We supply drive modules to a big maker of classroom robots, and they reopen our price every autumn. The servo is the dearest thing we buy in, so I want our own: a standard-size digital metal-gear servo that turns endlessly and tells the robot its shaft angle. It drives wheels, small winches and turntables. We need 20,000 a year, and I'm aiming for 11 euros each, complete with its lead.

It has to drop into the bracket they already have: a 41 x 20.5 mm opening, four M4 screws on 49.5 x 10 mm, and a recess for the ears 56 mm long. Their horns fit the usual 25-tooth spline, 5.9 mm across and 4 mm long, with an M3 screw. Keep it under 50 mm tall over the shaft and under 70 g with 300 mm of lead. The lead ends in 2.54 mm sockets: a three-way plug for power, ground and command, and a single one for the angle. Command pulses run from 500 to 2,500 microseconds with standstill at 1,500. The angle comes back as 0 to 2.5 V, once per turn.

The battery gives anything from 4.8 to 8.4 V, and the robot's board can feed 3 A to each servo. At 7.4 V I need 1.7 N m at stall, 0.5 N m for steady work (2 kg on a 25 mm arm) and 50 rpm unloaded. Children will jam the wheels on a full battery, with the load pulling on that same arm, and nothing may break. It lives indoors, on dusty floors. Our repair desk changes worn gears, and they mustn't have to set the angle's zero again afterwards.

# The design

**What a jammed wheel does**

The bracket fixes the plan. I take a body of 40.1 x 20.1 mm, which leaves 0.9 and 0.4 mm in the opening. Heights below are from the base.

A brushed three-pole iron-core motor, 17 mm across and 18 long, fits between 1.2 mm walls. A coreless one would be lighter, but the price aim is against it. With bridge, lead and a thermal breaker the circuit has 3.18 ohm, so 8.4 V drives 2.64 A at stall, inside the 3 A. At 7.4 V it is 2.33 A. Less 0.15 A of friction, and at 4.05 mN m/A, that is 8.8 mN m.

If the gears pass on 75 %, 1.7 N m needs a ratio of at least 1.7 / (0.0088 x 0.75) = 258. Turning the empty train, the motor runs at about 16,000 rpm, so 50 rpm allows 320 at most. I choose 262:1.

On a full battery the same sum gives 2.0 N m standing. Running into a stop that yields adds the rotor's swing, which I put at a fifth: 2.4 N m. On a 25 mm arm that pulls the shaft sideways with 96 N. Everything from horn to bracket is sized for those two together.

**Four stages in a space 17.5 mm wide**

Three stages would need 6.4:1 each. The widest output wheel that clears the walls has 41 teeth of module 0.4, and its pinion would then have six. Four stages work: 9:48 and 11:49 at module 0.3, then 10:35 and 13:41 at module 0.4.

At 2.4 N m the last mesh carries 2.4 / 0.0082 = 293 N. Over a 4 mm face, with a form factor near 0.3, that is about 610 MPa. Brass would yield at half of that, so wheels 2 and 3, the output gear and their pinions are case-hardened 16MnCr5. The first mesh sees only 9 N, so wheel 1 and the motor pinion are brass, which cuts quickly.

All shafts stand on the long centre plane. Gears 1 and 3 share one pin at x = 0.8. Gear 2's pin falls at x = 9.8, only 0.45 mm from the motor's axis at 9.35. Moving it aside would widen the train, so a small tower on the deck bridges the motor pinion and holds the pin. Gear 2 is a hat that covers the tower, and gear 1 slides in sideways underneath. Overlapping wheels stand 0.6 mm apart.

The centre pin is 2 mm, hardened. Taken as a beam between its bushes it sees about 900 N mm, or 1,200 MPa. A 1.5 mm pin would see 2,700. The gears run greased on plain reamed bores, and the pins sit in brass bushes and the tower; ball bearings here would go against the price aim.

Each mesh has 0.08 mm of backlash. Moulded centres that are 0.1 mm too close use up 2 x 0.1 x tan 20° = 0.07.

**Holding the output shaft**

The output does get ball bearings. A lower one under the output wheel has no room: between the first wheel's top at 26.1 and the output wheel at 28.8 there are 2.7 mm, less running gaps. So I put it inside the wheel. A 618/6 sits on a moulded pedestal, and the gear's skirt slides over it. An MR106 sits in the cover's boss, 8 mm higher between centres.

With mesh and horn forces pointing the same way, the upper one carries 96 x 13.15 / 8 + 312 x 1.35 / 8 = 210 N. With them opposed, the lower one carries 312 x 6.65 / 8 + 96 x 5.15 / 8 = 320 N. Their static ratings are 218 and 440 N.

The pedestal is the part I worry about. At its journal's root, 320 N on a 1.75 mm lever gives 28 MPa nominal, more in the 0.1 mm fillet. Three buttresses, and a hub with ribs under the deck, stiffen its foot. I estimate that it still gives by 0.08 mm.

**An angle without an end**

A potentiometer has a gap in each turn, and its track wears. I use a magnet under the output and an angle chip on a small board. The magnet hangs on a nylon carrier that turns in the pedestal, captive between its own collar and the magnet. A forked D key joins it to the output gear one way round only. The gear lifts off and goes back; the magnet stays.

**Case and pieces at 20,000 a year**

An aluminium middle section would be stiffer and shed heat, but each one needs machining. Three mouldings in PA6-GF30 serve the price better. They have 0.6° of draft, and each opens in a two-plate mould, so every hole and rib points along the pull.

The ears are 2.6 mm thick and 54.6 over the tips. In the 56 mm recess a closed hole would keep at most 1 mm of plastic outside it, so the holes are slotted open. The horn's pull, 15.1 mm above the ears' underside, puts 72 N on each screw of one side: about 30 MPa at the ear's root.

The output gear is metal injection moulded, because its D socket is wider than the bore above it and no broach could pass. It is then tapped, hobbed, hardened, ground and plated. The steel pinions are hobbed along their whole length and turned down where they enter their wheels, so the shortened teeth also key the joint.

Motor, thermal breaker, bearings, pins, magnet, screws and the lead with its plugs are bought.

**Wiring and assembly**

The main board lies under the motor, pushed up against three ledges by a foam pad. The motor's tabs solder straight into it, and so do the two legs of the thermal breaker, which is glued to the can. Glue in the case would keep the motor from being changed with its worn pinion. So a rubber block on the bottom cover's floor, beside the board's end, pushes the motor up against its seat. It is 3.7 mm high in a gap of 3.2, and I estimate its push at 6 N, thirty times the motor's weight. Whether that keeps the motor still in use is to be tested. Four short wires come down from the sensor board, with a loop so the board can be lifted out. The flat lead leaves low in the output-end wall through a rubber grommet. This stands out 2.3 mm, so the servo tilts into the bracket cable end first. No wire crosses a moving joint.

The deck's bush, lower bearing, carrier, magnet and sensor board go in first, then gear 1 and the pins. Gear 2, the output gear and gear 3 follow from above, then grease and the top cover. All this is turned over together, and the motor goes in from below with its pinion and breaker on. The lead is soldered to the main board before that goes in; tabs, breaker legs and sensor wires are soldered last, from the open side. Four 2 x 30 screws from below clamp all three mouldings.

**Check against the brief**

- Bracket, spline and M3 screw: met, 40.1 x 20.1 mm body in 41 x 20.5 and 54.6 over the ears in 56, holes on 49.5 x 10; 25 teeth, 5.9 across, 4 long, tapped M3.
- Height: met, 44.6 mm against 50.
- Mass: 62 g estimated, to be weighed.
- Speed at 7.4 V: 61 rpm calculated against 50, met.
- Stall torque: 1.73 N m calculated. The margin hangs on the 75 %, so to be tested; below 74 % the ratio must rise.
- Steady 0.5 N m: it takes 0.8 A, or 0.8² x 3.0 = 1.9 W in the winding. With friction and gears about 3.5 W stays in a closed plastic case that sheds some 0.06 W/K. That settles near 80 °C with the motor hotter, so the breaker would probably open: missed if the load lasts. The motor needs a metal path to the bracket. To be tested warm; the thermal breaker must stay closed.
- Current: 2.64 A at a standing stall, inside the 3 A. A sudden reversal at speed would draw more, so the firmware must ramp it; to be tested.
- 4.8 V supply: the gate drivers need 4.5 V, and a stall's drop in the lead eats into that. To be tested.
- Lead and plugs: met, bought 300 mm long with 2.54 mm sockets.
- Command and angle signal: the circuit provides for both; to be tested with the firmware.
- Jam on a full battery: missed at a stiff stop, otherwise to be tested. The upper bearing has 4 % in hand, and makers rate such small bearings differently, so both must be bought by their static rating. The pedestal flexes, and must become metal if it cracks. At full speed the rotor holds about 0.2 J, which 2.4 N m absorbs only over 0.2 / 2.4 = 0.08 rad, or 5°. A stiffer stop exceeds the upper bearing's rating, so the train needs a slipping clutch, which isn't in the model yet. The motor also makes 2.64² x 3.0 = 21 W, so the firmware must cut the current; there is no fuse. If the firmware hangs, that heat could burn a child or start a fire, so a thermal breaker on the motor's can opens the bridge's supply at 85 °C by itself. It adds at most 0.02 ohm, which still leaves 1.73 N m at stall. From 25 °C the motor's 20 g take at least 60 x 20 x 0.46 / 21 = 26 s to get there, and the winding is hot sooner. Before release, a stall with the firmware stopped must show that the case stays safe to touch and nothing catches fire.
- Dust: to be tested. The bottom seam has a lip only in part, and the shaft has a 0.15 mm gap and no seal; if grit gets in, both must be closed.
- Gear change without a new zero: met inside the servo. The horn comes off first and fits back 25 ways, so the spline's end must get a mark to set it by. The output gear and gears 2 and 3 lift off while the magnet stays. The top cover's screws also hold the bottom cover, so before drawing them the repair desk runs a strip of 19 mm tape up one long side, under the base and up the other. For gear 1 the bottom cover comes off as well. The motor's pinion reaches 26.4 - 25.1 = 1.3 mm past the underside of gear 1, so the motor is lowered by 2 mm together with its board. With the centre pin drawn, gear 1 then slides out the way it went in. The motor's pinion is bonded to its shaft, so the two are changed as one: tabs and breaker legs are unsoldered, and the motor comes out from below. Magnet and sensor board stay.
- 11 euros: not costed; pieces, boards, moulds and labour must be priced before release. The moulded case, brushed motor, plain gear bores and brass first stage serve it.

The last mesh alone leaves about half a degree of play at the horn. The sensor sits on the output, so the angle it reports includes that play.

design.py (build123d, millimetres) builds the pieces and their assembly, and ends with product, the parts list, where each made piece names the folder of its shop programs. Its other words: bodies: what moves as one, the first standing still; joins: how the copies of a body hold; joints: a tree, each at 0 in the pose drawn; couples: gears, screws, belts and cables; cables: drawn only; order: each copy with the way it comes from, and how far; show: about six seconds of the product at work; yearly: how many are made in a year; spec: the ratings, loads, sizes and flows of such a product; drives: what moves each axis; tools: tool points with their payload. Part 1 of 2:

FILE: design.py
"""Standard-size digital servo: endless rotation, metal gears, magnetic angle feedback."""

import math
from collections import namedtuple

from build123d import *


# Case. Heights are above the base.
LENGTH, WIDTH, HEIGHT = 40.1, 20.1, 38.8
CORNER_R, EDGE_R, FOOT_R = 1.2, 0.3, 1.0
WALL, TRAY_WALL, FLOOR, RIB, RIB_ROOT = 1.2, 1.75, 1.2, 1.0, 1.3
DRAFT, INSIDE_R, BAY_R = 0.6, 0.4, 0.25
LOWER_SEAM, UPPER_SEAM = 3.8, 24.0
LIP, LIP_H, LIP_PLAY, LIP_END_X = 0.8, 0.8, 0.1, 1.0
SPIGOT_PLAY, SPIGOT_TAPER = 0.05, 10
LEAD_IN = 0.3
SCREW_X, SCREW_Y = 17.8, 7.8
SCREW_D, SCREW_L, SCREW_HEAD_D, SCREW_HEAD_H, SCREW_SEAT = 2.0, 30, 3.8, 1.66, 1.8
SCREW_CLEAR, SCREW_PILOT, PILOT_TOP, COLUMN_R = 2.2, 1.75, 33.5, 2.1
HEAD_ROOM_R = 2.3

# Mounting flanges: standard servo bay, four holes on 49.5 x 10
FLANGE_Z, FLANGE_T, FLANGE_SPAN, FLANGE_TIP_W, FLANGE_ROOT_R = 27.5, 2.6, 54.6, 18.4, 0.5
MOUNT_PITCH_X, MOUNT_PITCH_Y, MOUNT_D, MOUNT_SLOT = 49.5, 10.0, 4.5, 2.6

# Top cover: arched shoulders, the crown with its ramp, the output boss and the label
OUTPUT_X = -10.0
SHOULDER_END_Z, SHOULDER_TOP_Z = 34.8, 37.4
CROWN_R, CROWN_SPLAY, CROWN_LEAN = 8.5, 2, 20
RAMP_X, RAMP_ANGLE = 13.1, 33
BOSS_D, BOSS_TOP_D, BOSS_TOP_Z, SHAFT_HOLE = 13.4, 12.0, 39.9, 6.3
LABEL_X, LABEL_L, LABEL_W, LABEL_R, LABEL_T, LABEL_MARGIN = 7.4, 8.5, 13.2, 0.8, 0.1, 0.15
LEDGE_Z, CEILING_Z = 33.4, HEIGHT - WALL

# Gear train, 20 degree involute, 262:1. Each pair has 0.08 of backlash, which outlasts 0.1 on its moulded centres
Gear = namedtuple("Gear", "module teeth shift backlash")
MOTOR_PINION, WHEEL_1 = Gear(0.3, 9, 0.4, 0), Gear(0.3, 48, -0.4, 0.08)
PINION_1, WHEEL_2 = Gear(0.3, 11, 0.35, 0.03), Gear(0.3, 49, -0.35, 0.05)
PINION_2, WHEEL_3 = Gear(0.4, 10, 0.4, 0.015), Gear(0.4, 35, -0.4, 0.065)
PINION_3, OUTPUT_WHEEL = Gear(0.4, 13, 0.25, 0.04), Gear(0.4, 41, -0.25, 0.04)
PRESSURE_ANGLE, TIP_STOCK = 20, 0.02
STUB_1, STUB_2, STUB_3 = 3.4, 4.2, 5.3  # the pinions' teeth are turned down to these where they enter their wheels
STUB_GRIP, STUB_ROOT_GAP, TOOTH_CHAMFER = 0.02, 0.1, 0.1  # the stubs' teeth drive; their grip closes the running bores by 0.01 at most
HARD_FLANK_PLAY, HARD_ROOT_GAP, HARD_CORNER_R = 0.04, 0.3, 0.05  # the third wheel's socket, which is hardened and can't yield to its stub


def centres(a, b):
    return a.module * (a.teeth + b.teeth) / 2


def tip_d(gear):
    return gear.module * (gear.teeth + 2 + 2 * gear.shift)


def root_d(gear):
    return gear.module * (gear.teeth - 2.5 + 2 * gear.shift)


CENTRE_PIN_X = OUTPUT_X + centres(OUTPUT_WHEEL, PINION_3)
SECOND_PIN_X = CENTRE_PIN_X + centres(WHEEL_3, PINION_2)
MOTOR_X = CENTRE_PIN_X + centres(WHEEL_1, MOTOR_PINION)

# The stack of gears. Wheels that overlap stand GEAR_GAP apart, which outlasts their end float and 0.2 on the mouldings
DECK_Z, BAY_Z = 24.7, 23.0
GEAR_GAP, GEAR_FLOAT, GEAR_CLEAR = 0.6, 0.25, 0.25
GEAR_1_Z, WHEEL_1_T, WHEEL_2_T, WHEEL_3_T, OUTPUT_WHEEL_T = 25.1, 1.0, 1.5, 2.2, 4.0
WHEEL_2_Z = GEAR_1_Z + WHEEL_1_T + GEAR_GAP
OUTPUT_Z = PINION_3_Z = WHEEL_2_Z + WHEEL_2_T + GEAR_GAP
WHEEL_3_Z = OUTPUT_Z + OUTPUT_WHEEL_T + GEAR_GAP
HAT_D, HAT_BORE, HAT_TOP_Z, HAT_T = 10.0, 7.8, WHEEL_3_Z - GEAR_GAP, 1.6
PINION_2_Z, STACK_TOP_Z = 31.0, WHEEL_3_Z + WHEEL_3_T
PINION_1_L, PINION_2_L, PINION_3_L = PINION_3_Z - GEAR_1_Z, STACK_TOP_Z - PINION_2_Z, STACK_TOP_Z - PINION_3_Z
MOTOR_PINION_Z, MOTOR_PINION_L, MOTOR_PINION_PLAY = 24.4, 2.0, 0.03  # the play is for retaining compound; the shaft's flat drives
PIN_BORE, PIN_PLAY = 2.03, 0.04
PIN_D = PIN_BORE - PIN_PLAY  # 2 f7, at the middle of its tolerance
CENTRE_PIN_L, SECOND_PIN_L, SECOND_PIN_Z, TOWER_BORE = 14.4, 10, 27.5, 2.04  # both pins slide in, and are shut in between deck and cover with 0.35 to spare
BUSH_D, BUSH_L, UPPER_BUSH_Z, BUSH_BOSS_D = 4.0, 2.0, STACK_TOP_Z + GEAR_FLOAT, 6.2
PLASTIC_GRIP, GLUE_GAP = 0.04, 0.05
TOWER_D, TOWER_NECK_D, TOWER_WINDOW_Z, TOWER_STEP_Z = 7.2, 4.8, 26.7, 27.8
TOWER_LAND_D, TOWER_LAND_H = 3.2, 0.15  # the second pinion stands on this land, inside its teeth

# Output gear. The spline is the 25T servo standard, 5.9 across and 4 long, with an M3 horn screw.
HUB_D, SKIRT_D = 6.7, 15.0
SPLINE_TEETH, SPLINE_D, SPLINE_ROOT_D, SPLINE_LAND = 25, 5.9, 5.3, 0.12
SPLINE_Z, SPLINE_TOP_Z, SPLINE_CHAMFER, SPLINE_RUN_OUT = 40.6, 44.6, 0.4, 0.3
HORN_THREAD, HORN_THREAD_L, OUTPUT_BORE, HORN_SINK = 3.0, 5.0, 2.5, 3.4
SOCKET_Z, SOCKET_L, SOCKET_PLAY, SOCKET_TAPER, COLLAR_ROOM_D, CORED_BORE = 32.1, 3.0, 0.04, 1.5, 5.2, 2.25

# Ball bearings. Each is pressed lightly to its moulding, and the output gear's ground seats slide on it
# At 2.4 N m with 96 N on the horn the upper one carries 210 N and the lower one 320 N; their static ratings are 218 and 440 N.
Bearing = namedtuple("Bearing", "bore outside width inner_ring_d outer_ring_bore z")
UPPER_BEARING = Bearing(6.0, 10.0, 2.5, 7.2, 8.8, 36.2)  # MR106
LOWER_BEARING = Bearing(6.0, 13.0, 3.5, 8.0, 11.0, 27.7)  # 618/6
RING_RELIEF, RING_GAP, JOURNAL_PLAY, OUTPUT_FLOAT, END_PLAY = 0.3, 0.1, 0.01, 0.2, 0.05
BEARING_BOSS_Z = UPPER_BUSH_Z + GEAR_CLEAR

# The lower bearing's pedestal, with its buttresses on the deck and a hub and cross ribs under it
PEDESTAL_D, PEDESTAL_TOP_Z = 7.8, LOWER_BEARING.z + LOWER_BEARING.width
PEDESTAL_ROOT_R, FLAT_ROOT_R, JOURNAL_ROOT_R = 1.5, 0.6, 0.1  # the flat is on the first wheel's side
BUTTRESS_T, BUTTRESS_Z, BUTTRESS_REACH, BUTTRESS_TOE = 2.2, 27.2, 8.2, 1.8
DECK_HUB_D, DECK_HUB_Z = 5.8, 21.0

# Motor. Its back stands 0.6 clear of the main board and the bottom cover, and a peg in its face clocks it
MOTOR_D, MOTOR_L, MOTOR_SHAFT_D, MOTOR_BOSS_D, MOTOR_BOSS_H, MOTOR_TAIL_H = 17.0, 18.0, 1.5, 5.0, 1.2, 1.2
MOTOR_BACK_GAP, MOTOR_FLAT = 0.6, 1.3
MOTOR_Z = LOWER_SEAM + MOTOR_BACK_GAP + MOTOR_L
CAN_T, END_CAP_T, FIELD_T, FIELD_L, FIELD_ARC = 0.6, 1.5, 1.8, 12.0, 130
ARMATURE_D, ARMATURE_L, ARMATURE_SLOT, COMMUTATOR_D, SHAFT_PLAY = 11.6, 9.0, 1.2, 3.5, 0.04
TAB_Y, TAB_W, TAB_T, TAB_L = 6.0, 1.2, 0.3, 2.4
PEG_X, PEG_HOLE, PEG_PLAY, PEG_L = 6.0, 1.5, 0.1, 1.0
MOTOR_PLAY, CRADLE_Z, CRADLE_ARC, SEAT_BACK = 0.05, 13.0, 96, 6.9
MOTOR_OHMS = 3.0
MOTOR_PAD_X, MOTOR_PAD_L, MOTOR_PAD_W, MOTOR_PAD_T = 16.9, 2.4, 8.0, 3.7  # on the bottom cover's floor; it pushes the motor up against its seat

# Thermal breaker on the motor's can, below the cradle, with its legs in the main board
BREAKER_L, BREAKER_W, BREAKER_T, BREAKER_Z = 6.0, 3.0, 1.0, 6.0
BREAKER_LEG_D, BREAKER_LEG_PITCH, BREAKER_LEG_HOLE = 0.5, 1.8, 0.8

# Angle sensor. The carrier turns in the pedestal, captive between its collar and the magnet; the output gear slides onto its forked key
MAGNET_D, MAGNET_BORE, MAGNET_T, MAGNET_Z = 6.0, 2.0, 2.5, 18.1
CARRIER_SHAFT_D, CARRIER_PLAY, CARRIER_HOLE_TAPER, CARRIER_COLLAR_D, CARRIER_COLLAR_T = 2.6, 0.25, 1.0, 4.6, 0.7
KEY_D, KEY_FLAT, KEY_W, KEY_L, KEY_LEAD_IN, KEY_SLIT = 3.6, 3.1, 3.0, 2.9, 0.4, 1.0
BOARD_T, BOARD_R = 0.8, 0.8
SENSOR_TOP_Z, SENSOR_X0, SENSOR_X1, SENSOR_W, SENSOR_CORNER = 15.4, -5.5, 8.0, 16.8, 3.0
POST_Y, POST_D, POST_PILOT, POST_DEPTH, SENSOR_HOLE = 5.9, 3.5, 1.45, 5.8, 1.9
SENSOR_SCREW_D, SENSOR_SCREW_L, SENSOR_HEAD_D, SENSOR_HEAD_H = 1.7, 6, 3.2, 1.41
SENSOR_WIRE_X, SENSOR_WIRE_PITCH, SENSOR_WIRE_D, SENSOR_WIRE_HOLE = -3.6, 1.8, 0.7, 0.6

# Main board, which its pad holds up against three ledges
BOARD_Z = LOWER_SEAM - BOARD_T
BOARD_X0, BOARD_W, BOARD_NOTCH_X, BOARD_NOTCH_Y = -17.0, 16.0, 15.3, 5.3  # at the motor's end it stops short of the motor's pad
TAIL_HOLE, TAB_HOLE = 5.6, 1.6
LEAD_PAD_X, LEAD_PAD_PITCH, LINK_X, LINK_Y = -13.8, 1.8, -10.8, -4.1
SLACK_X, SLACK_Z, SLACK_R = -15.0, 11.4, 2.5  # the sensor wires' loop, which lets the main board be lifted out
END_LEDGE_X, SIDE_LEDGE_X = -15.7, 2.4
PAD_X, PAD_L, PAD_W, PAD_T, PAD_R, PAD_SEAT_Z = -10.1, 4.0, 12.0, 2.0, 1.0, 1.6

# Lead and grommet
WIRE_D = 1.3
LEAD_Z = BOARD_Z - WIRE_D / 2
NECK_W, NECK_H, NECK_SQUEEZE, EAR_W, EAR_T = 7.2, 2 * (LOWER_SEAM - LEAD_Z), 0.4, 8.6, 1.0  # the notch squeezes the rubber round the lead by a fifth
NOSE_W, NOSE_H, NOSE_L, NOSE_R, NOSE_TAPER = 8.6, 4.2, 2.3, 1.0, 12

# Plugs: 2.54 pitch, for 0.64 square pins
PLUG_PITCH, PLUG_L, PLUG_T, PLUG_W, PLUG_KEY = 2.54, 14.5, 2.6, 7.9, 0.5
COLLAR_L, COLLAR_STEP = 4.8, 0.35
NOTCH_X, NOTCH_L, NOTCH_DEPTH = 6.4, 4.5, 0.25  # across the single plug's latch
CAVITY, PIN_ENTRY, PLUG_NOSE = 1.7, 1.0, 0.8
WINDOW_X, WINDOW_L, LATCH_L, LATCH_W, BARB = 8.2, 2.4, 3.5, 1.0, 0.3
SOCKET_X, CONTACT_L, CONTACT_W, CONTACT_BORE, CRIMP_D = 2.0, 5.4, 1.6, 0.64, 1.0

CORNERS = [(sx * SCREW_X, sy * SCREW_Y) for sx in (-1, 1) for sy in (-1, 1)]
ON_BASE = (Align.CENTER, Align.CENTER, Align.MIN)


def tan(degrees):
    return math.tan(math.radians(degrees))


def polar(radius, degrees):
    return radius * math.cos(math.radians(degrees)), radius * math.sin(math.radians(degrees))


def levels(origin_z):
    """Sketch planes by height above the base, for a piece whose origin is at origin_z."""
    return lambda z: Plane.XY.offset(z - origin_z)


def turned(profile):
    """A solid of revolution about z from (radius, z) corners."""
    with BuildPart(mode=Mode.PRIVATE) as solid:
        with BuildSketch(Plane.XZ):
            Polygon(*profile, align=None)
        revolve(axis=Axis.Z)
    return solid.part


def drafted(outline, plane, height, angle=DRAFT):
    """An outline on a plane, drawn up (or down, with a negative height) and narrowing on its way."""
    with BuildPart(mode=Mode.PRIVATE) as solid:
        with BuildSketch(plane):
            add(outline)
        extrude(amount=height)
        draft(solid.faces().filter_by(lambda f: abs(f.normal_at().Z) < 0.5), plane, math.copysign(angle, height))
    return solid.part


def half_tooth(gear, radius):
    """Half the angle that a tooth spans at this radius, in degrees."""
    involute = lambda a: math.tan(a) - a
    pitch_r, alpha = gear.module * gear.teeth / 2, math.radians(PRESSURE_ANGLE)
    thickness = gear.module * (math.pi / 2 + 2 * gear.shift * math.tan(alpha)) - gear.backlash
    base_r = pitch_r * math.cos(alpha)
    return math.degrees(thickness / (2 * pitch_r) + involute(alpha) - involute(math.acos(min(base_r / radius, 1))))


def toothed(gear, outside=None):
    """The outline of a spur gear, with a tooth on +x."""
    root_r, tip_r, pitch = root_d(gear) / 2, (outside or tip_d(gear)) / 2, 360 / gear.teeth
    start_r = max(root_r, gear.module * gear.teeth / 2 * math.cos(math.radians(PRESSURE_ANGLE)))
    flank = [(r, half_tooth(gear, r)) for r in (start_r, (start_r + tip_r) / 2, tip_r)]
    foot, land = flank[0][1], flank[2][1]
    with BuildSketch(mode=Mode.PRIVATE) as outline:
        with BuildLine():
            for k in range(gear.teeth):
                middle = k * pitch
                for side in (-1, 1):
                    ThreePointArc(*[polar(r, middle + side * half) for r, half in flank])
                    if start_r > root_r:
                        Line(polar(root_r, middle + side * foot), polar(start_r, middle + side * foot))
                ThreePointArc(polar(tip_r, middle - land), polar(tip_r, middle), polar(tip_r, middle + land))
                ThreePointArc(polar(root_r, middle + foot), polar(root_r, middle + pitch / 2), polar(root_r, middle + pitch - foot))
        make_face()
    return outline.sketch


def phase(pinion):
    """How far a pinion is turned so that a gap, not a tooth, faces -x."""
    return 0 if pinion.teeth % 2 else 180 / pinion.teeth


def stub_socket(pinion, stub_d):
    """Corners of the broached hole in a soft hub, where a pinion's shortened teeth bed themselves in."""
    inner_r, outer_r = (root_d(pinion) + STUB_ROOT_GAP) / 2, (stub_d - STUB_GRIP) / 2
    tooth = [(inner_r, -half_tooth(pinion, inner_r)), (outer_r, -half_tooth(pinion, outer_r))]
    tooth += [(r, -half) for r, half in reversed(tooth)]
    return [polar(r, phase(pinion) + k * 360 / pinion.teeth + half) for k in range(pinion.teeth) for r, half in tooth]


def hard_socket(pinion, stub_d):
    """The broached hole in a hardened hub: it grips the shortened teeth on their ground crowns, and clears their flanks and root fillets."""
    inner_r, outer_r = (root_d(pinion) + HARD_ROOT_GAP) / 2, (stub_d - STUB_GRIP) / 2
    half = half_tooth(pinion, inner_r) + math.degrees(HARD_FLANK_PLAY / 2 / inner_r)
    with BuildSketch(mode=Mode.PRIVATE) as outline:
        with PolarLocations(0, pinion.teeth, phase(pinion)):
            Polygon((0, 0), polar(stub_d, -half), polar(stub_d, half), align=None)
        Circle(inner_r)
        Circle(outer_r, mode=Mode.INTERSECT)
        fillet(outline.vertices().filter_by(lambda v: math.hypot(v.X, v.Y) > inner_r + HARD_CORNER_R), HARD_CORNER_R)
    return outline.sketch


def spline_section():
    """Corners of the output spline's V teeth."""
    pitch, land = 360 / SPLINE_TEETH, math.degrees(SPLINE_LAND / SPLINE_D)
    tooth = [(SPLINE_ROOT_D, land - pitch / 2), (SPLINE_D, -land), (SPLINE_D, land), (SPLINE_ROOT_D, pitch / 2 - land)]
    return [polar(across / 2, k * pitch + turn) for k in range(SPLINE_TEETH) for across, turn in tooth]


def flatted(diameter, across):
    """A circle with one flat, on +x."""
    with BuildSketch(mode=Mode.PRIVATE) as outline:
        Circle(diameter / 2)
        with Locations((across - diameter / 2, 0)):
            Rectangle(diameter, diameter, align=(Align.MIN, Align.CENTER), mode=Mode.SUBTRACT)
    return outline.sketch


def case_outline(inset=0.0):
    with BuildSketch(mode=Mode.PRIVATE) as outline:
        RectangleRounded(LENGTH - 2 * inset, WIDTH - 2 * inset, max(CORNER_R - inset, EDGE_R))
    return outline.sketch


def room_outline(inset, column_r):
    """The inside of the case between its four screw columns."""
    with BuildSketch(mode=Mode.PRIVATE) as outline:
        Rectangle(LENGTH - 2 * inset, WIDTH - 2 * inset)
        for x, y in CORNERS:
            with Locations((x + math.copysign(column_r, x), y + math.copysign(column_r, y))):
                RectangleRounded(4 * column_r, 4 * column_r, column_r, mode=Mode.SUBTRACT)
        fillet(outline.vertices().filter_by(lambda v: abs(v.X) > SCREW_X + LIP_PLAY or abs(v.Y) > SCREW_Y + LIP_PLAY), INSIDE_R)
    return outline.sketch


def lip_outline(play):
    """Out to the lip of the lower seam, which runs along both sides up to the board's ledges, and across the motor's end."""
    inset, short = TRAY_WALL - LIP - play, HEAD_ROOM_R + LIP - play
    with BuildSketch(mode=Mode.PRIVATE) as outline:
        with Locations((short - SCREW_X, 0)):
            Rectangle(LIP_END_X + play + SCREW_X - short, WIDTH - 2 * inset, align=(Align.MIN, Align.CENTER))
        Rectangle(LENGTH / 2 - inset, 2 * (SCREW_Y - short), align=(Align.MIN, Align.CENTER))
    return outline.sketch


def crown(inset=0.0):
    """The raised part of the top cover; with an inset, the room under it."""
    at, top_z = levels(FLANGE_Z), HEIGHT - inset
    foot_r = CROWN_R + (HEIGHT - LEDGE_Z) * tan(CROWN_LEAN) - inset / math.cos(math.radians(CROWN_LEAN))
    x, y = polar(foot_r, 90 - CROWN_SPLAY)
    run = LENGTH - OUTPUT_X - x
    ramp_x = RAMP_X - inset * tan(RAMP_ANGLE / 2)
    with BuildPart(mode=Mode.PRIVATE) as solid:
        with BuildSketch(at(LEDGE_Z)):
            with BuildLine():
                ThreePointArc((OUTPUT_X + x, y), (OUTPUT_X - foot_r, 0), (OUTPUT_X + x, -y))
                Polyline((OUTPUT_X + x, y), (LENGTH, y - run * tan(CROWN_SPLAY)), (LENGTH, run * tan(CROWN_SPLAY) - y), (OUTPUT_X + x, -y))
            make_face()
        extrude(amount=top_z - LEDGE_Z, taper=CROWN_LEAN)
        split(bisect_by=Plane((ramp_x, 0, top_z - FLANGE_Z), z_dir=(tan(RAMP_ANGLE), 0, 1)), keep=Keep.BOTTOM)
        if not inset:
            fillet(solid.edges().filter_by(lambda e: e.center().Z > LEDGE_Z - FLANGE_Z + EDGE_R), EDGE_R)
    return solid.part


def gear_room():
    """The hollow of the top cover, before its bosses."""
    at = levels(FLANGE_Z)
    with BuildPart(mode=Mode.PRIVATE) as room:
        with BuildSketch(at(UPPER_SEAM)):
            Rectangle(LENGTH, WIDTH)
        extrude(amount=LEDGE_Z - UPPER_SEAM)
        add(crown(WALL))
        add(drafted(room_outline(WALL, COLUMN_R), at(UPPER_SEAM), HEIGHT - UPPER_SEAM), mode=Mode.INTERSECT)
    return room.part


def make_top_cover():
    at = levels(FLANGE_Z)
    end_z, top_z = SHOULDER_END_Z - FLANGE_Z, SHOULDER_TOP_Z - FLANGE_Z
    pins = [(CENTRE_PIN_X, 0), (SECOND_PIN_X, 0)]
    with BuildPart() as cover:
        # Walls and arched shoulders
        with BuildSketch(Plane.XZ):
            with BuildLine():
                TangentArc((OUTPUT_X, top_z), (-LENGTH / 2, end_z), tangent=(-1, 0))
                TangentArc((OUTPUT_X, top_z), (LENGTH / 2, end_z), tangent=(1, 0))
                Polyline((-LENGTH / 2, end_z), (-LENGTH / 2, 0), (LENGTH / 2, 0), (LENGTH / 2, end_z))
            make_face()
        extrude(amount=WIDTH, both=True)
        add(drafted(case_outline(), at(FLANGE_Z), HEIGHT - FLANGE_Z), mode=Mode.INTERSECT)
        fillet(cover.edges().filter_by(lambda e: e.bounding_box().min.Z > FLANGE_T), EDGE_R)
        add(crown() & drafted(case_outline(EDGE_R / 3), at(FLANGE_Z), HEIGHT - FLANGE_Z + WALL))
        add(drafted(case_outline(), at(FLANGE_Z), UPPER_SEAM - FLANGE_Z))

        # Flanges with their slotted holes
        with BuildPart() as flanges:
            with BuildSketch() as plan:
                side = [(-FLANGE_SPAN / 2, FLANGE_TIP_W / 2), (-LENGTH / 2, WIDTH / 2), (LENGTH / 2, WIDTH / 2), (FLANGE_SPAN / 2, FLANGE_TIP_W / 2)]
                Polygon(*[(x, -y) for x, y in side], *reversed(side), align=None)
                fillet(plan.vertices().filter_by(lambda v: abs(v.X) > LENGTH / 2 + CORNER_R), CORNER_R)
            extrude(amount=FLANGE_T, taper=DRAFT)
            fillet(flanges.edges().group_by(Axis.Z)[-1], EDGE_R)
        with BuildSketch():
            with GridLocations(MOUNT_PITCH_X, MOUNT_PITCH_Y, 2, 2):
                Circle(MOUNT_D / 2)
            with GridLocations(FLANGE_SPAN, MOUNT_PITCH_Y, 2, 2):
                Rectangle(MOUNT_D, MOUNT_SLOT)
        extrude(amount=FLANGE_T, mode=Mode.SUBTRACT)
        wall_x = LENGTH / 2 - (FLANGE_T + FLANGE_ROOT_R) * tan(DRAFT)
        with BuildSketch(Plane.XZ):
            with Locations((0, FLANGE_T)):
                Rectangle(2 * (wall_x + FLANGE_ROOT_R), FLANGE_ROOT_R, align=(Align.CENTER, Align.MIN))
            with Locations(*[(s * (wall_x + FLANGE_ROOT_R), FLANGE_T + FLANGE_ROOT_R) for s in (-1, 1)]):
                Circle(FLANGE_ROOT_R, mode=Mode.SUBTRACT)
        extrude(amount=WIDTH / 2 - CORNER_R, both=True)

        # Output boss and label recess
        with Locations((OUTPUT_X, 0, HEIGHT - FLANGE_Z)):
            Cone(BOSS_D / 2, BOSS_TOP_D / 2, BOSS_TOP_Z - HEIGHT, align=ON_BASE)
        fillet(cover.edges().sort_by(Axis.Z)[-1], EDGE_R)
        with BuildSketch(at(HEIGHT)):
            with Locations((LABEL_X, 0)):
                RectangleRounded(LABEL_L + 2 * LABEL_MARGIN, LABEL_W + 2 * LABEL_MARGIN, LABEL_R + LABEL_MARGIN)
        extrude(amount=-LABEL_MARGIN, mode=Mode.SUBTRACT)

        # Gear room, bearing seat, bush seats and screw holes
        add(gear_room(), mode=Mode.SUBTRACT)
        with Locations((OUTPUT_X, 0, BEARING_BOSS_Z - FLANGE_Z)):
            Cylinder(UPPER_BEARING.outside / 2 + WALL, CEILING_Z - BEARING_BOSS_Z, align=ON_BASE)
        with Locations(at(UPPER_BUSH_Z + LEAD_IN / 2)), Locations(*pins):
            Cylinder(BUSH_BOSS_D / 2, CEILING_Z - UPPER_BUSH_Z, align=ON_BASE)
        with Locations((OUTPUT_X, 0, -FLANGE_Z)):
            add(upper_bearing_seat(), mode=Mode.SUBTRACT)
        with Locations(at(UPPER_BUSH_Z + LEAD_IN / 2)), Locations(*pins):
            add(seat(BUSH_D - PLASTIC_GRIP, BUSH_L - LEAD_IN / 2), mode=Mode.SUBTRACT)
        with Locations(at(UPPER_SEAM)), Locations(*CORNERS):
            add(seat(SCREW_PILOT, PILOT_TOP - UPPER_SEAM, DRAFT), mode=Mode.SUBTRACT)
    return cover.part


def seat(diameter, depth, lean=0):
    """A blind hole with a lead-in, from z = 0 upward."""
    r = diameter / 2
    return turned([(0, 0), (r + LEAD_IN * tan(30), 0), (r, LEAD_IN), (r - (depth - LEAD_IN) * tan(lean), depth), (0, depth)])


def upper_bearing_seat():
    """The seat with its shoulder for the outer ring, and the shaft's hole; heights above the base."""
    r, relief_r, top = (UPPER_BEARING.outside - PLASTIC_GRIP) / 2, UPPER_BEARING.outer_ring_bore / 2, UPPER_BEARING.z + UPPER_BEARING.width
    return turned([(0, BEARING_BOSS_Z), (r + LEAD_IN * tan(30), BEARING_BOSS_Z), (r, BEARING_BOSS_Z + LEAD_IN), (r, top),
                   (relief_r, top), (relief_r, top + RING_RELIEF), (SHAFT_HOLE / 2, top + RING_RELIEF),
                   (SHAFT_HOLE / 2, BOSS_TOP_Z), (0, BOSS_TOP_Z)])


def bay_room():
    """The hollow of the middle case, before its ribs and posts."""
    room = drafted(room_outline(WALL, COLUMN_R), Plane.XY, BAY_Z - LOWER_SEAM)
    return room.fillet(BAY_R, room.edges().group_by(Axis.Z)[-1])


def first_wheel_way(root_r=0.0):
    """The way across the deck along which the first wheel slides to its place; heights above the base."""
    reach, height = tip_d(WHEEL_1) / 2 + GEAR_CLEAR, OUTPUT_Z - DECK_Z
    with BuildPart(mode=Mode.PRIVATE) as way:
        with BuildSketch(Plane.XZ) as section:
            with Locations((CENTRE_PIN_X, OUTPUT_Z)):
                Trapezoid(2 * (reach + height * tan(DRAFT)), height, 90 - DRAFT, rotation=180, align=(Align.CENTER, Align.MIN))
            if root_r:
                fillet(section.vertices().group_by(Axis.Y)[0], root_r)
        extrude(amount=WIDTH, both=True)
    return way.part


def pedestal():
    """The lower bearing's journal and shoulder, buttressed toward three walls; heights above the base."""
    at, shoulder_z = levels(0), LOWER_BEARING.z
    journal_r, foot_r = (LOWER_BEARING.bore + PLASTIC_GRIP) / 2, PEDESTAL_D / 2 + (shoulder_z - DECK_Z) * tan(DRAFT)
    with BuildPart(mode=Mode.PRIVATE) as solid:
        with BuildSketch(Plane.XZ) as section:
            Polygon((0, UPPER_SEAM), (foot_r + 2 * PEDESTAL_ROOT_R, UPPER_SEAM), (foot_r + 2 * PEDESTAL_ROOT_R, DECK_Z), (foot_r, DECK_Z), (PEDESTAL_D / 2, shoulder_z), (journal_r, shoulder_z),
                    (journal_r, PEDESTAL_TOP_Z - LEAD_IN), (journal_r - LEAD_IN * tan(30), PEDESTAL_TOP_Z), (0, PEDESTAL_TOP_Z), align=None)
            fillet(section.vertices().sort_by_distance((foot_r, DECK_Z, 0))[0], PEDESTAL_ROOT_R)
            fillet(section.vertices().sort_by_distance((journal_r, shoulder_z, 0))[0], JOURNAL_ROOT_R)
        revolve(axis=Axis.Z)
        with BuildPart(mode=Mode.PRIVATE) as buttress:
            with BuildSketch(mode=Mode.PRIVATE) as plan:
                Rectangle(BUTTRESS_REACH, BUTTRESS_T, align=(Align.MIN, Align.CENTER))
            add(drafted(plan.sketch, at(UPPER_SEAM), BUTTRESS_Z - UPPER_SEAM))
            slope = (BUTTRESS_Z - DECK_Z - BUTTRESS_TOE) / (BUTTRESS_REACH - foot_r - PEDESTAL_ROOT_R)
            split(bisect_by=Plane((BUTTRESS_REACH, 0, DECK_Z + BUTTRESS_TOE), z_dir=(slope, 0, 1)), keep=Keep.BOTTOM)
        with PolarLocations(0, 3, 90, 270):
            add(buttress.part)
    return Pos(OUTPUT_X, 0) * solid.part - first_wheel_way(FLAT_ROOT_R)


def make_middle_case():
    at, down = levels(LOWER_SEAM), Rot(180, 0, 0)
    cradle_r = MOTOR_D / 2 + MOTOR_PLAY
    with BuildPart() as case:
        # Shell, with the deck standing up as the top cover's spigot
        add(drafted(case_outline(), at(LOWER_SEAM), UPPER_SEAM - LOWER_SEAM))
        add(drafted(room_outline(WALL + SPIGOT_PLAY, COLUMN_R + SPIGOT_PLAY), at(UPPER_SEAM), DECK_Z - UPPER_SEAM, SPIGOT_TAPER))
        add(bay_room(), mode=Mode.SUBTRACT)
        extrude(lip_outline(LIP_PLAY), amount=LIP_H + 2 * LIP_PLAY, mode=Mode.SUBTRACT)

        # Motor seat, cradle and ribs; the ends of the ribs on the side walls and on the cable's wall are the main board's ledges
        with BuildPart() as inside:
            with BuildSketch(at(MOTOR_Z)):
                with Locations((MOTOR_X - SEAT_BACK, 0)):
                    Rectangle(LENGTH / 2, WIDTH, align=(Align.MIN, Align.CENTER))
                with Locations((CENTRE_PIN_X, 0)):
                    Circle(BUSH_BOSS_D / 2)
            extrude(amount=BAY_Z - MOTOR_Z)
            with BuildSketch(mode=Mode.PRIVATE) as cradle:
                with Locations((MOTOR_X, 0)):
                    Circle(cradle_r + WALL + RIB / 4)
                    x, y = polar(MOTOR_D, 180 - CRADLE_ARC / 2)
                    Polygon((0, 0), (x, y), (x, -y), align=None, mode=Mode.INTERSECT)
            add(drafted(cradle.sketch, at(BAY_Z), CRADLE_Z - BAY_Z))
            with BuildSketch(mode=Mode.PRIVATE) as ribs:
                for y in (-SCREW_Y, SCREW_Y):
                    with Locations(Location((SCREW_X, y), math.degrees(math.atan2(y, SCREW_X - MOTOR_X)))):
                        Rectangle(2 * COLUMN_R, RIB_ROOT, align=(Align.MAX, Align.CENTER))
                with Locations((END_LEDGE_X, 0)):
                    Rectangle(LENGTH / 2 + END_LEDGE_X, RIB_ROOT, align=(Align.MAX, Align.CENTER))
                with Locations((SIDE_LEDGE_X, 0)):
                    Rectangle(RIB_ROOT, WIDTH)
            for rib in ribs.faces():
                add(drafted(rib, at(BAY_Z), LOWER_SEAM - BAY_Z))
            with Locations((MOTOR_X, 0)):
                Cone(cradle_r + (MOTOR_Z - LOWER_SEAM) * tan(DRAFT), cradle_r, MOTOR_Z - LOWER_SEAM, align=ON_BASE, mode=Mode.SUBTRACT)
            peg_r = (PEG_HOLE - PEG_PLAY) / 2
            with Locations(Pos(MOTOR_X + PEG_X, 0, MOTOR_Z - LOWER_SEAM) * down):
                add(turned([(0, 0), (peg_r, 0), (peg_r, PEG_L - LEAD_IN), (peg_r - LEAD_IN * tan(30), PEG_L), (0, PEG_L)]))

            # Hub and cross ribs under the pedestal
            with BuildSketch(mode=Mode.PRIVATE) as cross:
                with Locations((OUTPUT_X, 0)):
                    Circle(DECK_HUB_D / 2)
                    Rectangle(RIB_ROOT, WIDTH)
                Rectangle(LENGTH / 2, RIB_ROOT, align=(Align.MAX, Align.CENTER))
            add(drafted(cross.sketch, at(BAY_Z), DECK_HUB_Z - BAY_Z))

            # Posts of the sensor board, each tied to its wall
            with BuildSketch(mode=Mode.PRIVATE) as posts:
                for side in (-1, 1):
                    with Locations((OUTPUT_X, side * POST_Y)):
                        Circle(POST_D / 2)
                    with Locations((OUTPUT_X, side * (POST_Y + POST_D / 2))):
                        Rectangle(RIB, POST_D)
            for post in posts.faces():
                add(drafted(post, at(BAY_Z), SENSOR_TOP_Z - BAY_Z))
            add(drafted(case_outline(WALL - RIB / 4), at(LOWER_SEAM), UPPER_SEAM - LOWER_SEAM), mode=Mode.INTERSECT)
        with Locations(at(SENSOR_TOP_Z)), Locations((OUTPUT_X, -POST_Y), (OUTPUT_X, POST_Y)):
            add(seat(POST_PILOT, POST_DEPTH, DRAFT), mode=Mode.SUBTRACT)

        # On the deck: the lower bearing's pedestal and the tower over the motor pinion
        neck_r, neck_z = TOWER_NECK_D / 2 - (PINION_2_Z - TOWER_WINDOW_Z) * tan(DRAFT), PINION_2_Z - TOWER_LAND_H
        with BuildPart():
            with Locations((SECOND_PIN_X, 0, DECK_Z - LOWER_SEAM)):
                Cone(TOWER_D / 2, TOWER_D / 2 - (TOWER_STEP_Z - DECK_Z) * tan(DRAFT), TOWER_STEP_Z - DECK_Z, align=ON_BASE)
            with Locations(at(0)):
                add(first_wheel_way(), mode=Mode.SUBTRACT)
                add(pedestal())
            with Locations((SECOND_PIN_X, 0, -LOWER_SEAM)):
                add(turned([(0, TOWER_WINDOW_Z), (TOWER_NECK_D / 2, TOWER_WINDOW_Z), (neck_r, neck_z), (TOWER_LAND_D / 2, PINION_2_Z), (0, PINION_2_Z)]))
        with Locations((OUTPUT_X, 0, -LOWER_SEAM)):
            add(carrier_hole(), mode=Mode.SUBTRACT)
        for hole in deck_holes():
            add(hole, mode=Mode.SUBTRACT)
        with Locations(Pos(SECOND_PIN_X, 0, PINION_2_Z - LOWER_SEAM) * down):
            add(seat(TOWER_BORE, PINION_2_Z - SECOND_PIN_Z), mode=Mode.SUBTRACT)
        with Locations(Pos(CENTRE_PIN_X, 0, DECK_Z - LOWER_SEAM) * down):
            add(seat(BUSH_D - PLASTIC_GRIP, DECK_Z - GEAR_1_Z + BUSH_L), mode=Mode.SUBTRACT)
    return case.part


def carrier_hole():
    """Through the pedestal: it centres the magnet carrier at the hub's end, and widens upward; heights above the base."""
    r, edge = (CARRIER_SHAFT_D + CARRIER_PLAY) / 2, PEDESTAL_TOP_Z - LEAD_IN
    top_r = r + (edge - DECK_HUB_Z) * tan(CARRIER_HOLE_TAPER)
    return turned([(0, DECK_HUB_Z), (r, DECK_HUB_Z), (top_r, edge), (top_r + LEAD_IN * tan(30), PEDESTAL_TOP_Z), (0, PEDESTAL_TOP_Z)])


def deck_holes():
    """The holes that pass the deck from below: the motor's pilot with the pinion's room, and the four screws'."""
    def tapered(x, y, top_d, z0, z1):
        return Solid.make_cone(top_d / 2 + (z1 - z0) * tan(DRAFT), top_d / 2, z1 - z0, Plane((x, y, z0 - LOWER_SEAM)))

    return [tapered(MOTOR_X, 0, MOTOR_BOSS_D, MOTOR_Z, TOWER_WINDOW_Z), *[tapered(x, y, SCREW_CLEAR, LOWER_SEAM, UPPER_SEAM) for x, y in CORNERS]]


def head_rooms(radius):
    """The four open corners of the bottom cover in which the screw heads lie."""
    with BuildSketch(mode=Mode.PRIVATE) as outline:
        for x, y in CORNERS:
            with Locations((x + math.copysign(radius, x), y + math.copysign(radius, y))):
                RectangleRounded(4 * radius, 4 * radius, radius)
    return outline.sketch


def cable_notch():
    """The grommet's place in the bottom cover: a notch in the wall, and a step in the floor for its ears."""
    with BuildPart(mode=Mode.PRIVATE) as notch:
        with BuildSketch(Plane.XY.offset(LOWER_SEAM)):
            with Locations((-LENGTH / 2, 0)):
                Rectangle(4 * WALL, NECK_W)
            with Locations((TRAY_WALL + LIP_PLAY / 2 - LENGTH / 2, 0)):
                Rectangle(EAR_T + 2 * LIP_PLAY, EAR_W + LIP_PLAY, align=(Align.MIN, Align.CENTER))
        extrude(amount=-NECK_H)
    return notch.part


def make_bottom_cover():
    at = levels(0)
    with BuildPart() as cover:
        add(drafted(case_outline(), at(LOWER_SEAM), -LOWER_SEAM))
        fillet(cover.edges().group_by(Axis.Z)[0], FOOT_R)
        extrude(head_rooms(HEAD_ROOM_R), amount=SCREW_SEAT, mode=Mode.SUBTRACT)

        # Lip, tray, the pad's seat and the cable notch
        with BuildSketch(at(LOWER_SEAM)):
            add(lip_outline(0))
        extrude(amount=LIP_H)
        with BuildPart(mode=Mode.SUBTRACT):
            add(drafted(room_outline(TRAY_WALL, COLUMN_R), at(LOWER_SEAM + LIP_H), FLOOR - LOWER_SEAM - LIP_H))
            extrude(head_rooms(HEAD_ROOM_R + RIB), amount=SCREW_SEAT + RIB, mode=Mode.SUBTRACT)
        with BuildSketch(at(FLOOR)):
            with Locations((PAD_X, 0)):
                RectangleRounded(PAD_L + RIB, PAD_W + RIB, PAD_R)
        extrude(amount=PAD_SEAT_Z - FLOOR, taper=45)
        add(cable_notch(), mode=Mode.SUBTRACT)
        with Locations(*CORNERS):
            Cylinder(SCREW_CLEAR / 2, LOWER_SEAM, align=ON_BASE, mode=Mode.SUBTRACT)
    return cover.part


def make_label():
    with BuildPart() as label:
        with BuildSketch():
            RectangleRounded(LABEL_L, LABEL_W, LABEL_R)
        extrude(amount=LABEL_T)
    return label.part


def output_body(stock=0.0, lean=0.0):
    """The output gear without its teeth. As moulded it has grinding stock on both bearing seats, and its walls lean."""
    wheel_r, seat_r, journal_r = tip_d(OUTPUT_WHEEL) / 2, (LOWER_BEARING.outside + JOURNAL_PLAY) / 2 - stock, (UPPER_BEARING.bore - JOURNAL_PLAY) / 2 + stock
    shoulder, spline, top = UPPER_BEARING.z - OUTPUT_FLOAT - OUTPUT_Z, SPLINE_Z - OUTPUT_Z, SPLINE_TOP_Z - OUTPUT_Z
    skirt, ring, socket = LOWER_BEARING.z - OUTPUT_Z, PEDESTAL_TOP_Z - OUTPUT_Z, SOCKET_Z - OUTPUT_Z
    floor, relief_r, slope = ring + RING_RELIEF, LOWER_BEARING.outer_ring_bore / 2, tan(lean)
    with BuildPart(mode=Mode.PRIVATE) as body:
        with BuildSketch(Plane.XY.offset(spline - SPLINE_RUN_OUT)):
            Polygon(*spline_section(), align=None)
        extrude(amount=top - spline + SPLINE_RUN_OUT, taper=lean)
        add(turned([(0, 0), (SPLINE_D, 0), (SPLINE_D, top - SPLINE_CHAMFER - SPLINE_D / 2), (SPLINE_D / 2 - SPLINE_CHAMFER, top), (0, top)]), mode=Mode.INTERSECT)
        add(turned([(0, socket), (COLLAR_ROOM_D / 2, socket), (COLLAR_ROOM_D / 2 + LEAD_IN, floor), (relief_r, floor), (relief_r, ring),
                    (seat_r - slope * LOWER_BEARING.width, ring), (seat_r, skirt + LEAD_IN + stock), (seat_r + LEAD_IN + stock, skirt),
                    (SKIRT_D / 2, skirt), (SKIRT_D / 2 - slope * skirt, 0), (wheel_r + slope * OUTPUT_WHEEL_T, 0), (wheel_r, OUTPUT_WHEEL_T),
                    (HUB_D / 2 + slope * (shoulder - OUTPUT_WHEEL_T), OUTPUT_WHEEL_T), (HUB_D / 2, shoulder), (journal_r + slope * (spline - shoulder), shoulder),
                    (journal_r, spline - SPLINE_RUN_OUT - stock), (SPLINE_ROOT_D / 2 - SPLINE_LAND, spline), (0, spline)]))

        # The magnet carrier's socket narrows inward, and closes the key's prongs by 0.04 each
        add(drafted(flatted(KEY_D + SOCKET_PLAY, KEY_FLAT + SOCKET_PLAY), Plane.XY.offset(socket), SOCKET_L, SOCKET_TAPER), mode=Mode.SUBTRACT)
        Cylinder(CORED_BORE / 2, top, align=ON_BASE, mode=Mode.SUBTRACT)
    return body.part


def make_output_gear():
    top = SPLINE_TOP_Z - OUTPUT_Z
    with BuildPart() as gear:
        add(output_body())
        with BuildSketch():
            Circle(tip_d(OUTPUT_WHEEL))
            add(toothed(OUTPUT_WHEEL, tip_d(OUTPUT_WHEEL) + TIP_STOCK), mode=Mode.SUBTRACT)
        extrude(amount=OUTPUT_WHEEL_T, mode=Mode.SUBTRACT)
        with Locations((0, 0, top)):
            Hole(OUTPUT_BORE / 2, SPLINE_TOP_Z - SOCKET_Z - SOCKET_L / 2)
            CounterSinkHole(HORN_THREAD / 2, HORN_SINK / 2, HORN_THREAD_L, 90)
    return gear.part


def pinion_profile(gear, length, bore, stub_d=None, stub_l=0):
    """A pinion as turned, its stub at z = 0."""
    r, c = tip_d(gear) / 2, TOOTH_CHAMFER
    foot = [(stub_d / 2 - c, 0), (stub_d / 2, 2 * c), (stub_d / 2, stub_l), (r, stub_l)] if stub_d else [(r, 0)]
    return [(bore / 2, 0), *foot, (r, length - c), (r - c, length), (bore / 2, length)]


def pinion(gear, length, bore, stub_d=None, stub_l=0):
    with BuildPart() as part:
        extrude(toothed(gear, outside=tip_d(gear) + TIP_STOCK), amount=length)
        add(turned(pinion_profile(gear, length, bore, stub_d, stub_l)), mode=Mode.INTERSECT)
    return part.part


def motor_pinion_bore():
    return flatted(MOTOR_SHAFT_D + MOTOR_PINION_PLAY, MOTOR_FLAT + MOTOR_PINION_PLAY)


def make_motor_pinion():
    with BuildPart() as part:
        add(pinion(MOTOR_PINION, MOTOR_PINION_L, 0))
        extrude(motor_pinion_bore(), amount=MOTOR_PINION_L, mode=Mode.SUBTRACT)
    return part.part


def make_pinion_1():
    return pinion(PINION_1, PINION_1_L, PIN_BORE, STUB_1, WHEEL_1_T)


def make_pinion_2():
    return pinion(PINION_2, PINION_2_L, PIN_BORE, STUB_2, HAT_TOP_Z - PINION_2_Z)


def make_pinion_3():
    return pinion(PINION_3, PINION_3_L, PIN_BORE, STUB_3, WHEEL_3_T)


def flat_wheel(gear, thickness, socket):
    with BuildPart() as wheel:
        with BuildSketch():
            add(toothed(gear))
            add(socket, mode=Mode.SUBTRACT)
        extrude(amount=thickness)
    return wheel.part


def make_wheel_1():
    return flat_wheel(WHEEL_1, WHEEL_1_T, Polygon(*stub_socket(PINION_1, STUB_1), align=None))


def make_wheel_2():
    height = HAT_TOP_Z - WHEEL_2_Z
    with BuildPart() as wheel:
        extrude(toothed(WHEEL_2), amount=WHEEL_2_T)
        Cylinder(HAT_D / 2, height, align=ON_BASE)
        chamfer(wheel.edges().sort_by(Axis.Z)[-1], LEAD_IN)
        Cylinder(HAT_BORE / 2, height - HAT_T, align=ON_BASE, mode=Mode.SUBTRACT)
        with BuildSketch():
            Polygon(*stub_socket(PINION_2, STUB_2), align=None)
        extrude(amount=height, mode=Mode.SUBTRACT)
    return wheel.part


def make_wheel_3():
    return flat_wheel(WHEEL_3, WHEEL_3_T, hard_socket(PINION_3, STUB_3))


def make_pin_bush():
    with BuildPart() as bush:
        Cylinder(BUSH_D / 2, BUSH_L, align=ON_BASE)
        Cylinder(PIN_BORE / 2, BUSH_L, align=ON_BASE, mode=Mode.SUBTRACT)
        chamfer(bush.edges().filter_by(GeomType.CIRCLE).group_by(Axis.Z)[-1], 2 * TOOTH_CHAMFER)
        chamfer(bush.edges().filter_by(GeomType.CIRCLE).group_by(Axis.Z)[0].sort_by(SortBy.RADIUS)[-1], 2 * TOOTH_CHAMFER)
    return bush.part


def gear_pin(length):
    with BuildPart() as pin:
        Cylinder(PIN_D / 2, length, align=ON_BASE)
        chamfer(pin.edges().filter_by(GeomType.CIRCLE), 2 * TOOTH_CHAMFER)
    return pin.part


def make_centre_pin():
    return gear_pin(CENTRE_PIN_L)


def make_second_pin():
    return gear_pin(SECOND_PIN_L)


def inner_ring(bearing):
    with BuildPart() as ring:
        Cylinder(bearing.inner_ring_d / 2, bearing.width, align=ON_BASE)
        Cylinder(bearing.bore / 2, bearing.width, align=ON_BASE, mode=Mode.SUBTRACT)
        chamfer(ring.edges().filter_by(GeomType.CIRCLE).group_by(SortBy.RADIUS)[0], TOOTH_CHAMFER)
    return ring.part


def outer_ring(bearing):
    with BuildPart() as ring:
        Cylinder(bearing.outside / 2, bearing.width, align=ON_BASE)
        chamfer(ring.edges().filter_by(GeomType.CIRCLE), TOOTH_CHAMFER)
        Cylinder((bearing.inner_ring_d + RING_GAP) / 2, bearing.width, align=ON_BASE, mode=Mode.SUBTRACT)
        with Locations((0, 0, 0), (0, 0, bearing.width)):
            Cylinder(bearing.outer_ring_bore / 2, 2 * RING_RELIEF, mode=Mode.SUBTRACT)
    return ring.part


def make_inner_ring():
    return inner_ring(UPPER_BEARING)


def make_outer_ring():
    return outer_ring(UPPER_BEARING)


def make_lower_inner_ring():
    return inner_ring(LOWER_BEARING)


def make_lower_outer_ring():
    return outer_ring(LOWER_BEARING)


def make_motor_can():
    """Can, field magnets and brush cap; the front face is z = 0."""
    bore_r = MOTOR_D / 2 - CAN_T
    with BuildPart() as can:
        with Locations((0, 0, -MOTOR_L)):
            Cylinder(MOTOR_D / 2, MOTOR_L, align=ON_BASE)
        fillet(can.edges().sort_by(Axis.Z)[-1], CAN_T)
        with Locations((0, 0, -MOTOR_L - MOTOR_TAIL_H)):
            Cylinder(MOTOR_BOSS_D / 2, MOTOR_TAIL_H + MOTOR_L + MOTOR_BOSS_H, align=ON_BASE)
        chamfer(can.edges().sort_by(Axis.Z)[-1], LEAD_IN)
        with Locations((0, 0, END_CAP_T - MOTOR_L)):
            Cylinder(bore_r, MOTOR_L - END_CAP_T - CAN_T, align=ON_BASE, mode=Mode.SUBTRACT)
        with BuildSketch(Plane.XY.offset(-END_CAP_T - FIELD_L)):
            Circle(bore_r)
            Circle(bore_r - FIELD_T, mode=Mode.SUBTRACT)
            Rectangle(2 * polar(bore_r, FIELD_ARC / 2)[0], MOTOR_D, mode=Mode.SUBTRACT)
        extrude(amount=FIELD_L)
        with Locations((0, 0, -MOTOR_L - CAN_T)):
            Cylinder((MOTOR_SHAFT_D + SHAFT_PLAY) / 2, 2 * MOTOR_L, align=ON_BASE, mode=Mode.SUBTRACT)
        with Locations((PEG_X, 0)):
            Hole(PEG_HOLE / 2, END_CAP_T - END_PLAY)
        with Locations(*[(0, y, -MOTOR_L - TAB_L) for y in (-TAB_Y, TAB_Y)]):
            Box(TAB_W, TAB_T, TAB_L, align=ON_BASE)
    return can.part


def make_motor_rotor():
    tail_z, stack_z = -MOTOR_L - CAN_T + END_PLAY, -END_CAP_T - (FIELD_L + ARMATURE_L) / 2
    with BuildPart() as rotor:
        with Locations((0, 0, tail_z)):
            Cylinder(MOTOR_SHAFT_D / 2, MOTOR_PINION_Z - MOTOR_Z - tail_z, align=ON_BASE)
        with BuildSketch(Plane.XY.offset(MOTOR_PINION_Z - MOTOR_Z)):
            add(flatted(MOTOR_SHAFT_D, MOTOR_FLAT))
        extrude(amount=MOTOR_PINION_L)
        chamfer(rotor.edges().group_by(Axis.Z)[-1], TOOTH_CHAMFER)
        with BuildSketch(Plane.XY.offset(stack_z)):
            Circle(ARMATURE_D / 2)
            with PolarLocations(ARMATURE_D / 2, 3):
                Rectangle(ARMATURE_D / 2, ARMATURE_SLOT, mode=Mode.SUBTRACT)
        extrude(amount=ARMATURE_L)
        with Locations((0, 0, END_CAP_T + END_PLAY - MOTOR_L)):
            Cylinder(COMMUTATOR_D / 2, MOTOR_L - END_CAP_T - CAN_T - 2 * END_PLAY, align=ON_BASE)
    return rotor.part


def make_magnet_carrier():
    """The origin is under its collar, on the pedestal's top."""
    seat_z, tip_z = MAGNET_Z + MAGNET_T - PEDESTAL_TOP_Z, MAGNET_Z - PEDESTAL_TOP_Z
    shaft_r, spigot_r, collar_r = CARRIER_SHAFT_D / 2, (MAGNET_BORE - GLUE_GAP) / 2, CARRIER_COLLAR_D / 2
    with BuildPart() as carrier:
        add(turned([(0, tip_z), (spigot_r - LEAD_IN * tan(30), tip_z), (spigot_r, tip_z + LEAD_IN), (spigot_r, seat_z), (shaft_r, seat_z),
                    (shaft_r - seat_z * tan(DRAFT), 0), (collar_r, 0), (collar_r - CARRIER_COLLAR_T * tan(DRAFT), CARRIER_COLLAR_T), (0, CARRIER_COLLAR_T)]))

        # The key enters its socket one way round only, and its two prongs spring against it without play
        with BuildSketch(Plane.XY.offset(CARRIER_COLLAR_T)):
            add(flatted(KEY_D, KEY_FLAT))
            Rectangle(KEY_D, KEY_W, mode=Mode.INTERSECT)
        extrude(amount=KEY_L - KEY_LEAD_IN)
        extrude(carrier.faces().sort_by(Axis.Z)[-1], amount=KEY_LEAD_IN, taper=30)
        with Locations(((KEY_FLAT - KEY_D) / 2, 0, CARRIER_COLLAR_T)):
            Box(KEY_SLIT, KEY_D, KEY_L, align=ON_BASE, mode=Mode.SUBTRACT)
    return carrier.part

def make_magnet():
    with BuildPart() as magnet:
        Cylinder(MAGNET_D / 2, MAGNET_T, align=ON_BASE)
        chamfer(magnet.edges().filter_by(GeomType.CIRCLE), LEAD_IN / 2)
        Cylinder(MAGNET_BORE / 2, MAGNET_T, align=ON_BASE, mode=Mode.SUBTRACT)
    return magnet.part


def row(pitch, count=4):
    """Places side by side, evenly about the centre line."""
    return [(k - (count - 1) / 2) * pitch for k in range(count)]


def sensor_board_outline():
    with BuildSketch(mode=Mode.PRIVATE) as outline:
        with Locations(((SENSOR_X0 + SENSOR_X1) / 2, 0)):
            Rectangle(SENSOR_X1 - SENSOR_X0, SENSOR_W)
        chamfer(outline.vertices(), SENSOR_CORNER)
    return outline.sketch


def make_sensor_board():
    """The origin is on the output's axis."""
    with BuildPart() as board:
        with BuildSketch():
            add(sensor_board_outline())
            with Locations((0, -POST_Y), (0, POST_Y)):
                Circle(SENSOR_HOLE / 2, mode=Mode.SUBTRACT)
            with Locations(*[(SENSOR_WIRE_X - OUTPUT_X, y) for y in row(SENSOR_WIRE_PITCH)]):
                Circle(SENSOR_WIRE_HOLE / 2, mode=Mode.SUBTRACT)
        extrude(amount=BOARD_T)
    return board.part


def main_board_outline():
    with BuildSketch(mode=Mode.PRIVATE) as outline:
        Rectangle(2 * BOARD_NOTCH_X, BOARD_W)
        with Locations((BOARD_X0, 0)):
            Rectangle(-BOARD_X0, 2 * BOARD_NOTCH_Y, align=(Align.MIN, Align.CENTER))
        fillet(outline.vertices(), BOARD_R)
        with Locations((MOTOR_X, 0)):
            Circle(TAIL_HOLE / 2, mode=Mode.SUBTRACT)
    return outline.sketch


def make_main_board():
    with BuildPart() as board:
        with BuildSketch():
            add(main_board_outline())
            with Locations((MOTOR_X, -TAB_Y), (MOTOR_X, TAB_Y)):
                Circle(TAB_HOLE / 2, mode=Mode.SUBTRACT)
            with Locations(*[(MOTOR_X - (MOTOR_D + BREAKER_T) / 2, y) for y in row(BREAKER_LEG_PITCH, 2)]):
                Circle(BREAKER_LEG_HOLE / 2, mode=Mode.SUBTRACT)
            with Locations(*[(LINK_X, LINK_Y + y) for y in row(SENSOR_WIRE_PITCH)]):
                Circle(SENSOR_WIRE_HOLE / 2, mode=Mode.SUBTRACT)
        extrude(amount=BOARD_T)
    return board.part


def make_pad():
    with BuildPart() as pad:
        with BuildSketch():
            RectangleRounded(PAD_L, PAD_W, PAD_R)
        extrude(amount=PAD_T)
    return pad.part


def make_motor_pad():
    with BuildPart() as pad:
        Box(MOTOR_PAD_L, MOTOR_PAD_W, MOTOR_PAD_T, align=ON_BASE)
    return pad.part


def make_thermal_breaker():
    """Its back lies on the motor's can at x = 0; the origin is at the foot of its body."""
    leg_l = BREAKER_Z - BOARD_Z + BOARD_T
    with BuildPart() as breaker:
        with Locations((-BREAKER_T / 2, 0, 0)):
            Box(BREAKER_T, BREAKER_W, BREAKER_L, align=ON_BASE)
        with Locations(*[(-BREAKER_T / 2, y, -leg_l) for y in row(BREAKER_LEG_PITCH, 2)]):
            Cylinder(BREAKER_LEG_D / 2, leg_l, align=ON_BASE)
    return breaker.part


def make_grommet():
    """The lead runs along x; the origin is in the case's outer face."""
    wall = TRAY_WALL + LIP_PLAY
    with BuildPart() as grommet:
        with BuildSketch(Plane.YZ):
            RectangleRounded(NOSE_W, NOSE_H, NOSE_R)
        extrude(amount=NOSE_L, dir=(-1, 0, 0), taper=NOSE_TAPER)
        with BuildSketch(Plane.YZ):
            Rectangle(NECK_W + NECK_SQUEEZE, NECK_H + NECK_SQUEEZE)
        extrude(amount=wall)
        with BuildSketch(Plane.YZ.offset(wall)):
            Rectangle(EAR_W, NECK_H)
        extrude(amount=EAR_T)
        with BuildSketch(Plane.YZ):
            SlotOverall(4 * WIRE_D, WIRE_D)
        extrude(amount=NOSE_L + wall, both=True, mode=Mode.SUBTRACT)
    return grommet.part


def tapping_screw(d, length, head_d, head_h):
    """Pan head with a cross recess, and a pointed shank toward -z."""
    with BuildPart() as screw:
        add(turned([(0, -length), (0.1 * d, -length), (d / 2, 0.8 * d - length), (d / 2, 0), (head_d / 2, 0), (head_d / 2, head_h), (0, head_h)]))
        fillet(screw.edges().sort_by(Axis.Z)[-1], head_h / 2)
        with BuildSketch(Plane.XZ) as wing:
            Polygon((-d / 2, head_h), (-d / 8, head_h / 3), (d / 8, head_h / 3), (d / 2, head_h), align=None)
        slot = extrude(amount=d / 8, both=True, mode=Mode.SUBTRACT)
        add(slot.rotate(Axis.Z, 90), mode=Mode.SUBTRACT)
    return screw.part


def make_case_screw():
    return tapping_screw(SCREW_D, SCREW_L, SCREW_HEAD_D, SCREW_HEAD_H)


def make_sensor_screw():
    return tapping_screw(SENSOR_SCREW_D, SENSOR_SCREW_L, SENSOR_HEAD_D, SENSOR_HEAD_H)


def plug_housing(ways):
    """The wires enter at x = 0; the latches lie on the underside."""
    width = PLUG_W if ways > 1 else PLUG_T
    places = row(PLUG_PITCH, ways)
    with BuildPart() as housing:
        with BuildSketch(Plane.YZ) as section:
            Rectangle(width, PLUG_T)
            if ways > 1:  # the keying chamfers
                chamfer(section.vertices().group_by(Axis.Y)[0], PLUG_KEY)
        extrude(amount=PLUG_L)
        if ways > 1:
            with BuildSketch(Plane.YZ):
                Rectangle(width + 2 * COLLAR_STEP, PLUG_T + 2 * COLLAR_STEP)
            extrude(amount=COLLAR_L)
        for side, depth in ((CAVITY, PLUG_L - PLUG_NOSE), (PIN_ENTRY, PLUG_L)):
            with BuildSketch(Plane.YZ):
                with Locations(*[(y, 0) for y in places]):
                    Rectangle(side, side)
            extrude(amount=depth, mode=Mode.SUBTRACT)
        with BuildSketch():
            with Locations(*[(WINDOW_X, y) for y in places]):
                with Locations((-LATCH_L + BARB, 0)):
                    Rectangle(LATCH_L + WINDOW_L, CAVITY, align=(Align.MIN, Align.CENTER))
                Rectangle(LATCH_L, LATCH_W, align=(Align.MAX, Align.CENTER), mode=Mode.SUBTRACT)
        extrude(amount=-PLUG_T / 2, mode=Mode.SUBTRACT)
        for y in places:
            with BuildSketch(Plane.XZ.offset(-y)):
                Polygon((WINDOW_X - 3 * BARB, -CAVITY / 2), (WINDOW_X, -CAVITY / 2), (WINDOW_X, BARB - CAVITY / 2), align=None)
            extrude(amount=LATCH_W / 2, both=True)
        if ways == 1:
            with Locations((NOTCH_X, 0, -PLUG_T / 2)):
                Box(NOTCH_L, width, NOTCH_DEPTH, align=(Align.MIN, Align.CENTER, Align.MIN), mode=Mode.SUBTRACT)
    return housing.part


def make_servo_plug():
    return plug_housing(3)


def make_feedback_plug():
    return plug_housing(1)


def make_crimp_socket():
    """Insulation grip, wire crimp and box contact, along x from the wire's end."""
    box_x = PLUG_L - PLUG_NOSE - CONTACT_L - END_PLAY - SOCKET_X
    with BuildPart() as socket:
        with BuildSketch(Plane.YZ):
            Circle(CONTACT_W / 2)
        extrude(amount=CONTACT_W)
        with BuildSketch(Plane.YZ):
            Circle(CRIMP_D / 2)
        extrude(amount=box_x)
        with BuildSketch(Plane.YZ.offset(box_x)):
            Rectangle(CONTACT_W, CONTACT_W)
            Rectangle(CONTACT_BORE, CONTACT_BORE, mode=Mode.SUBTRACT)
        extrude(amount=CONTACT_L)
    return socket.part


PLUG_AT, PLUG_HEADING, PLUG_ROLL = (6.0, -45.9), 76, 20
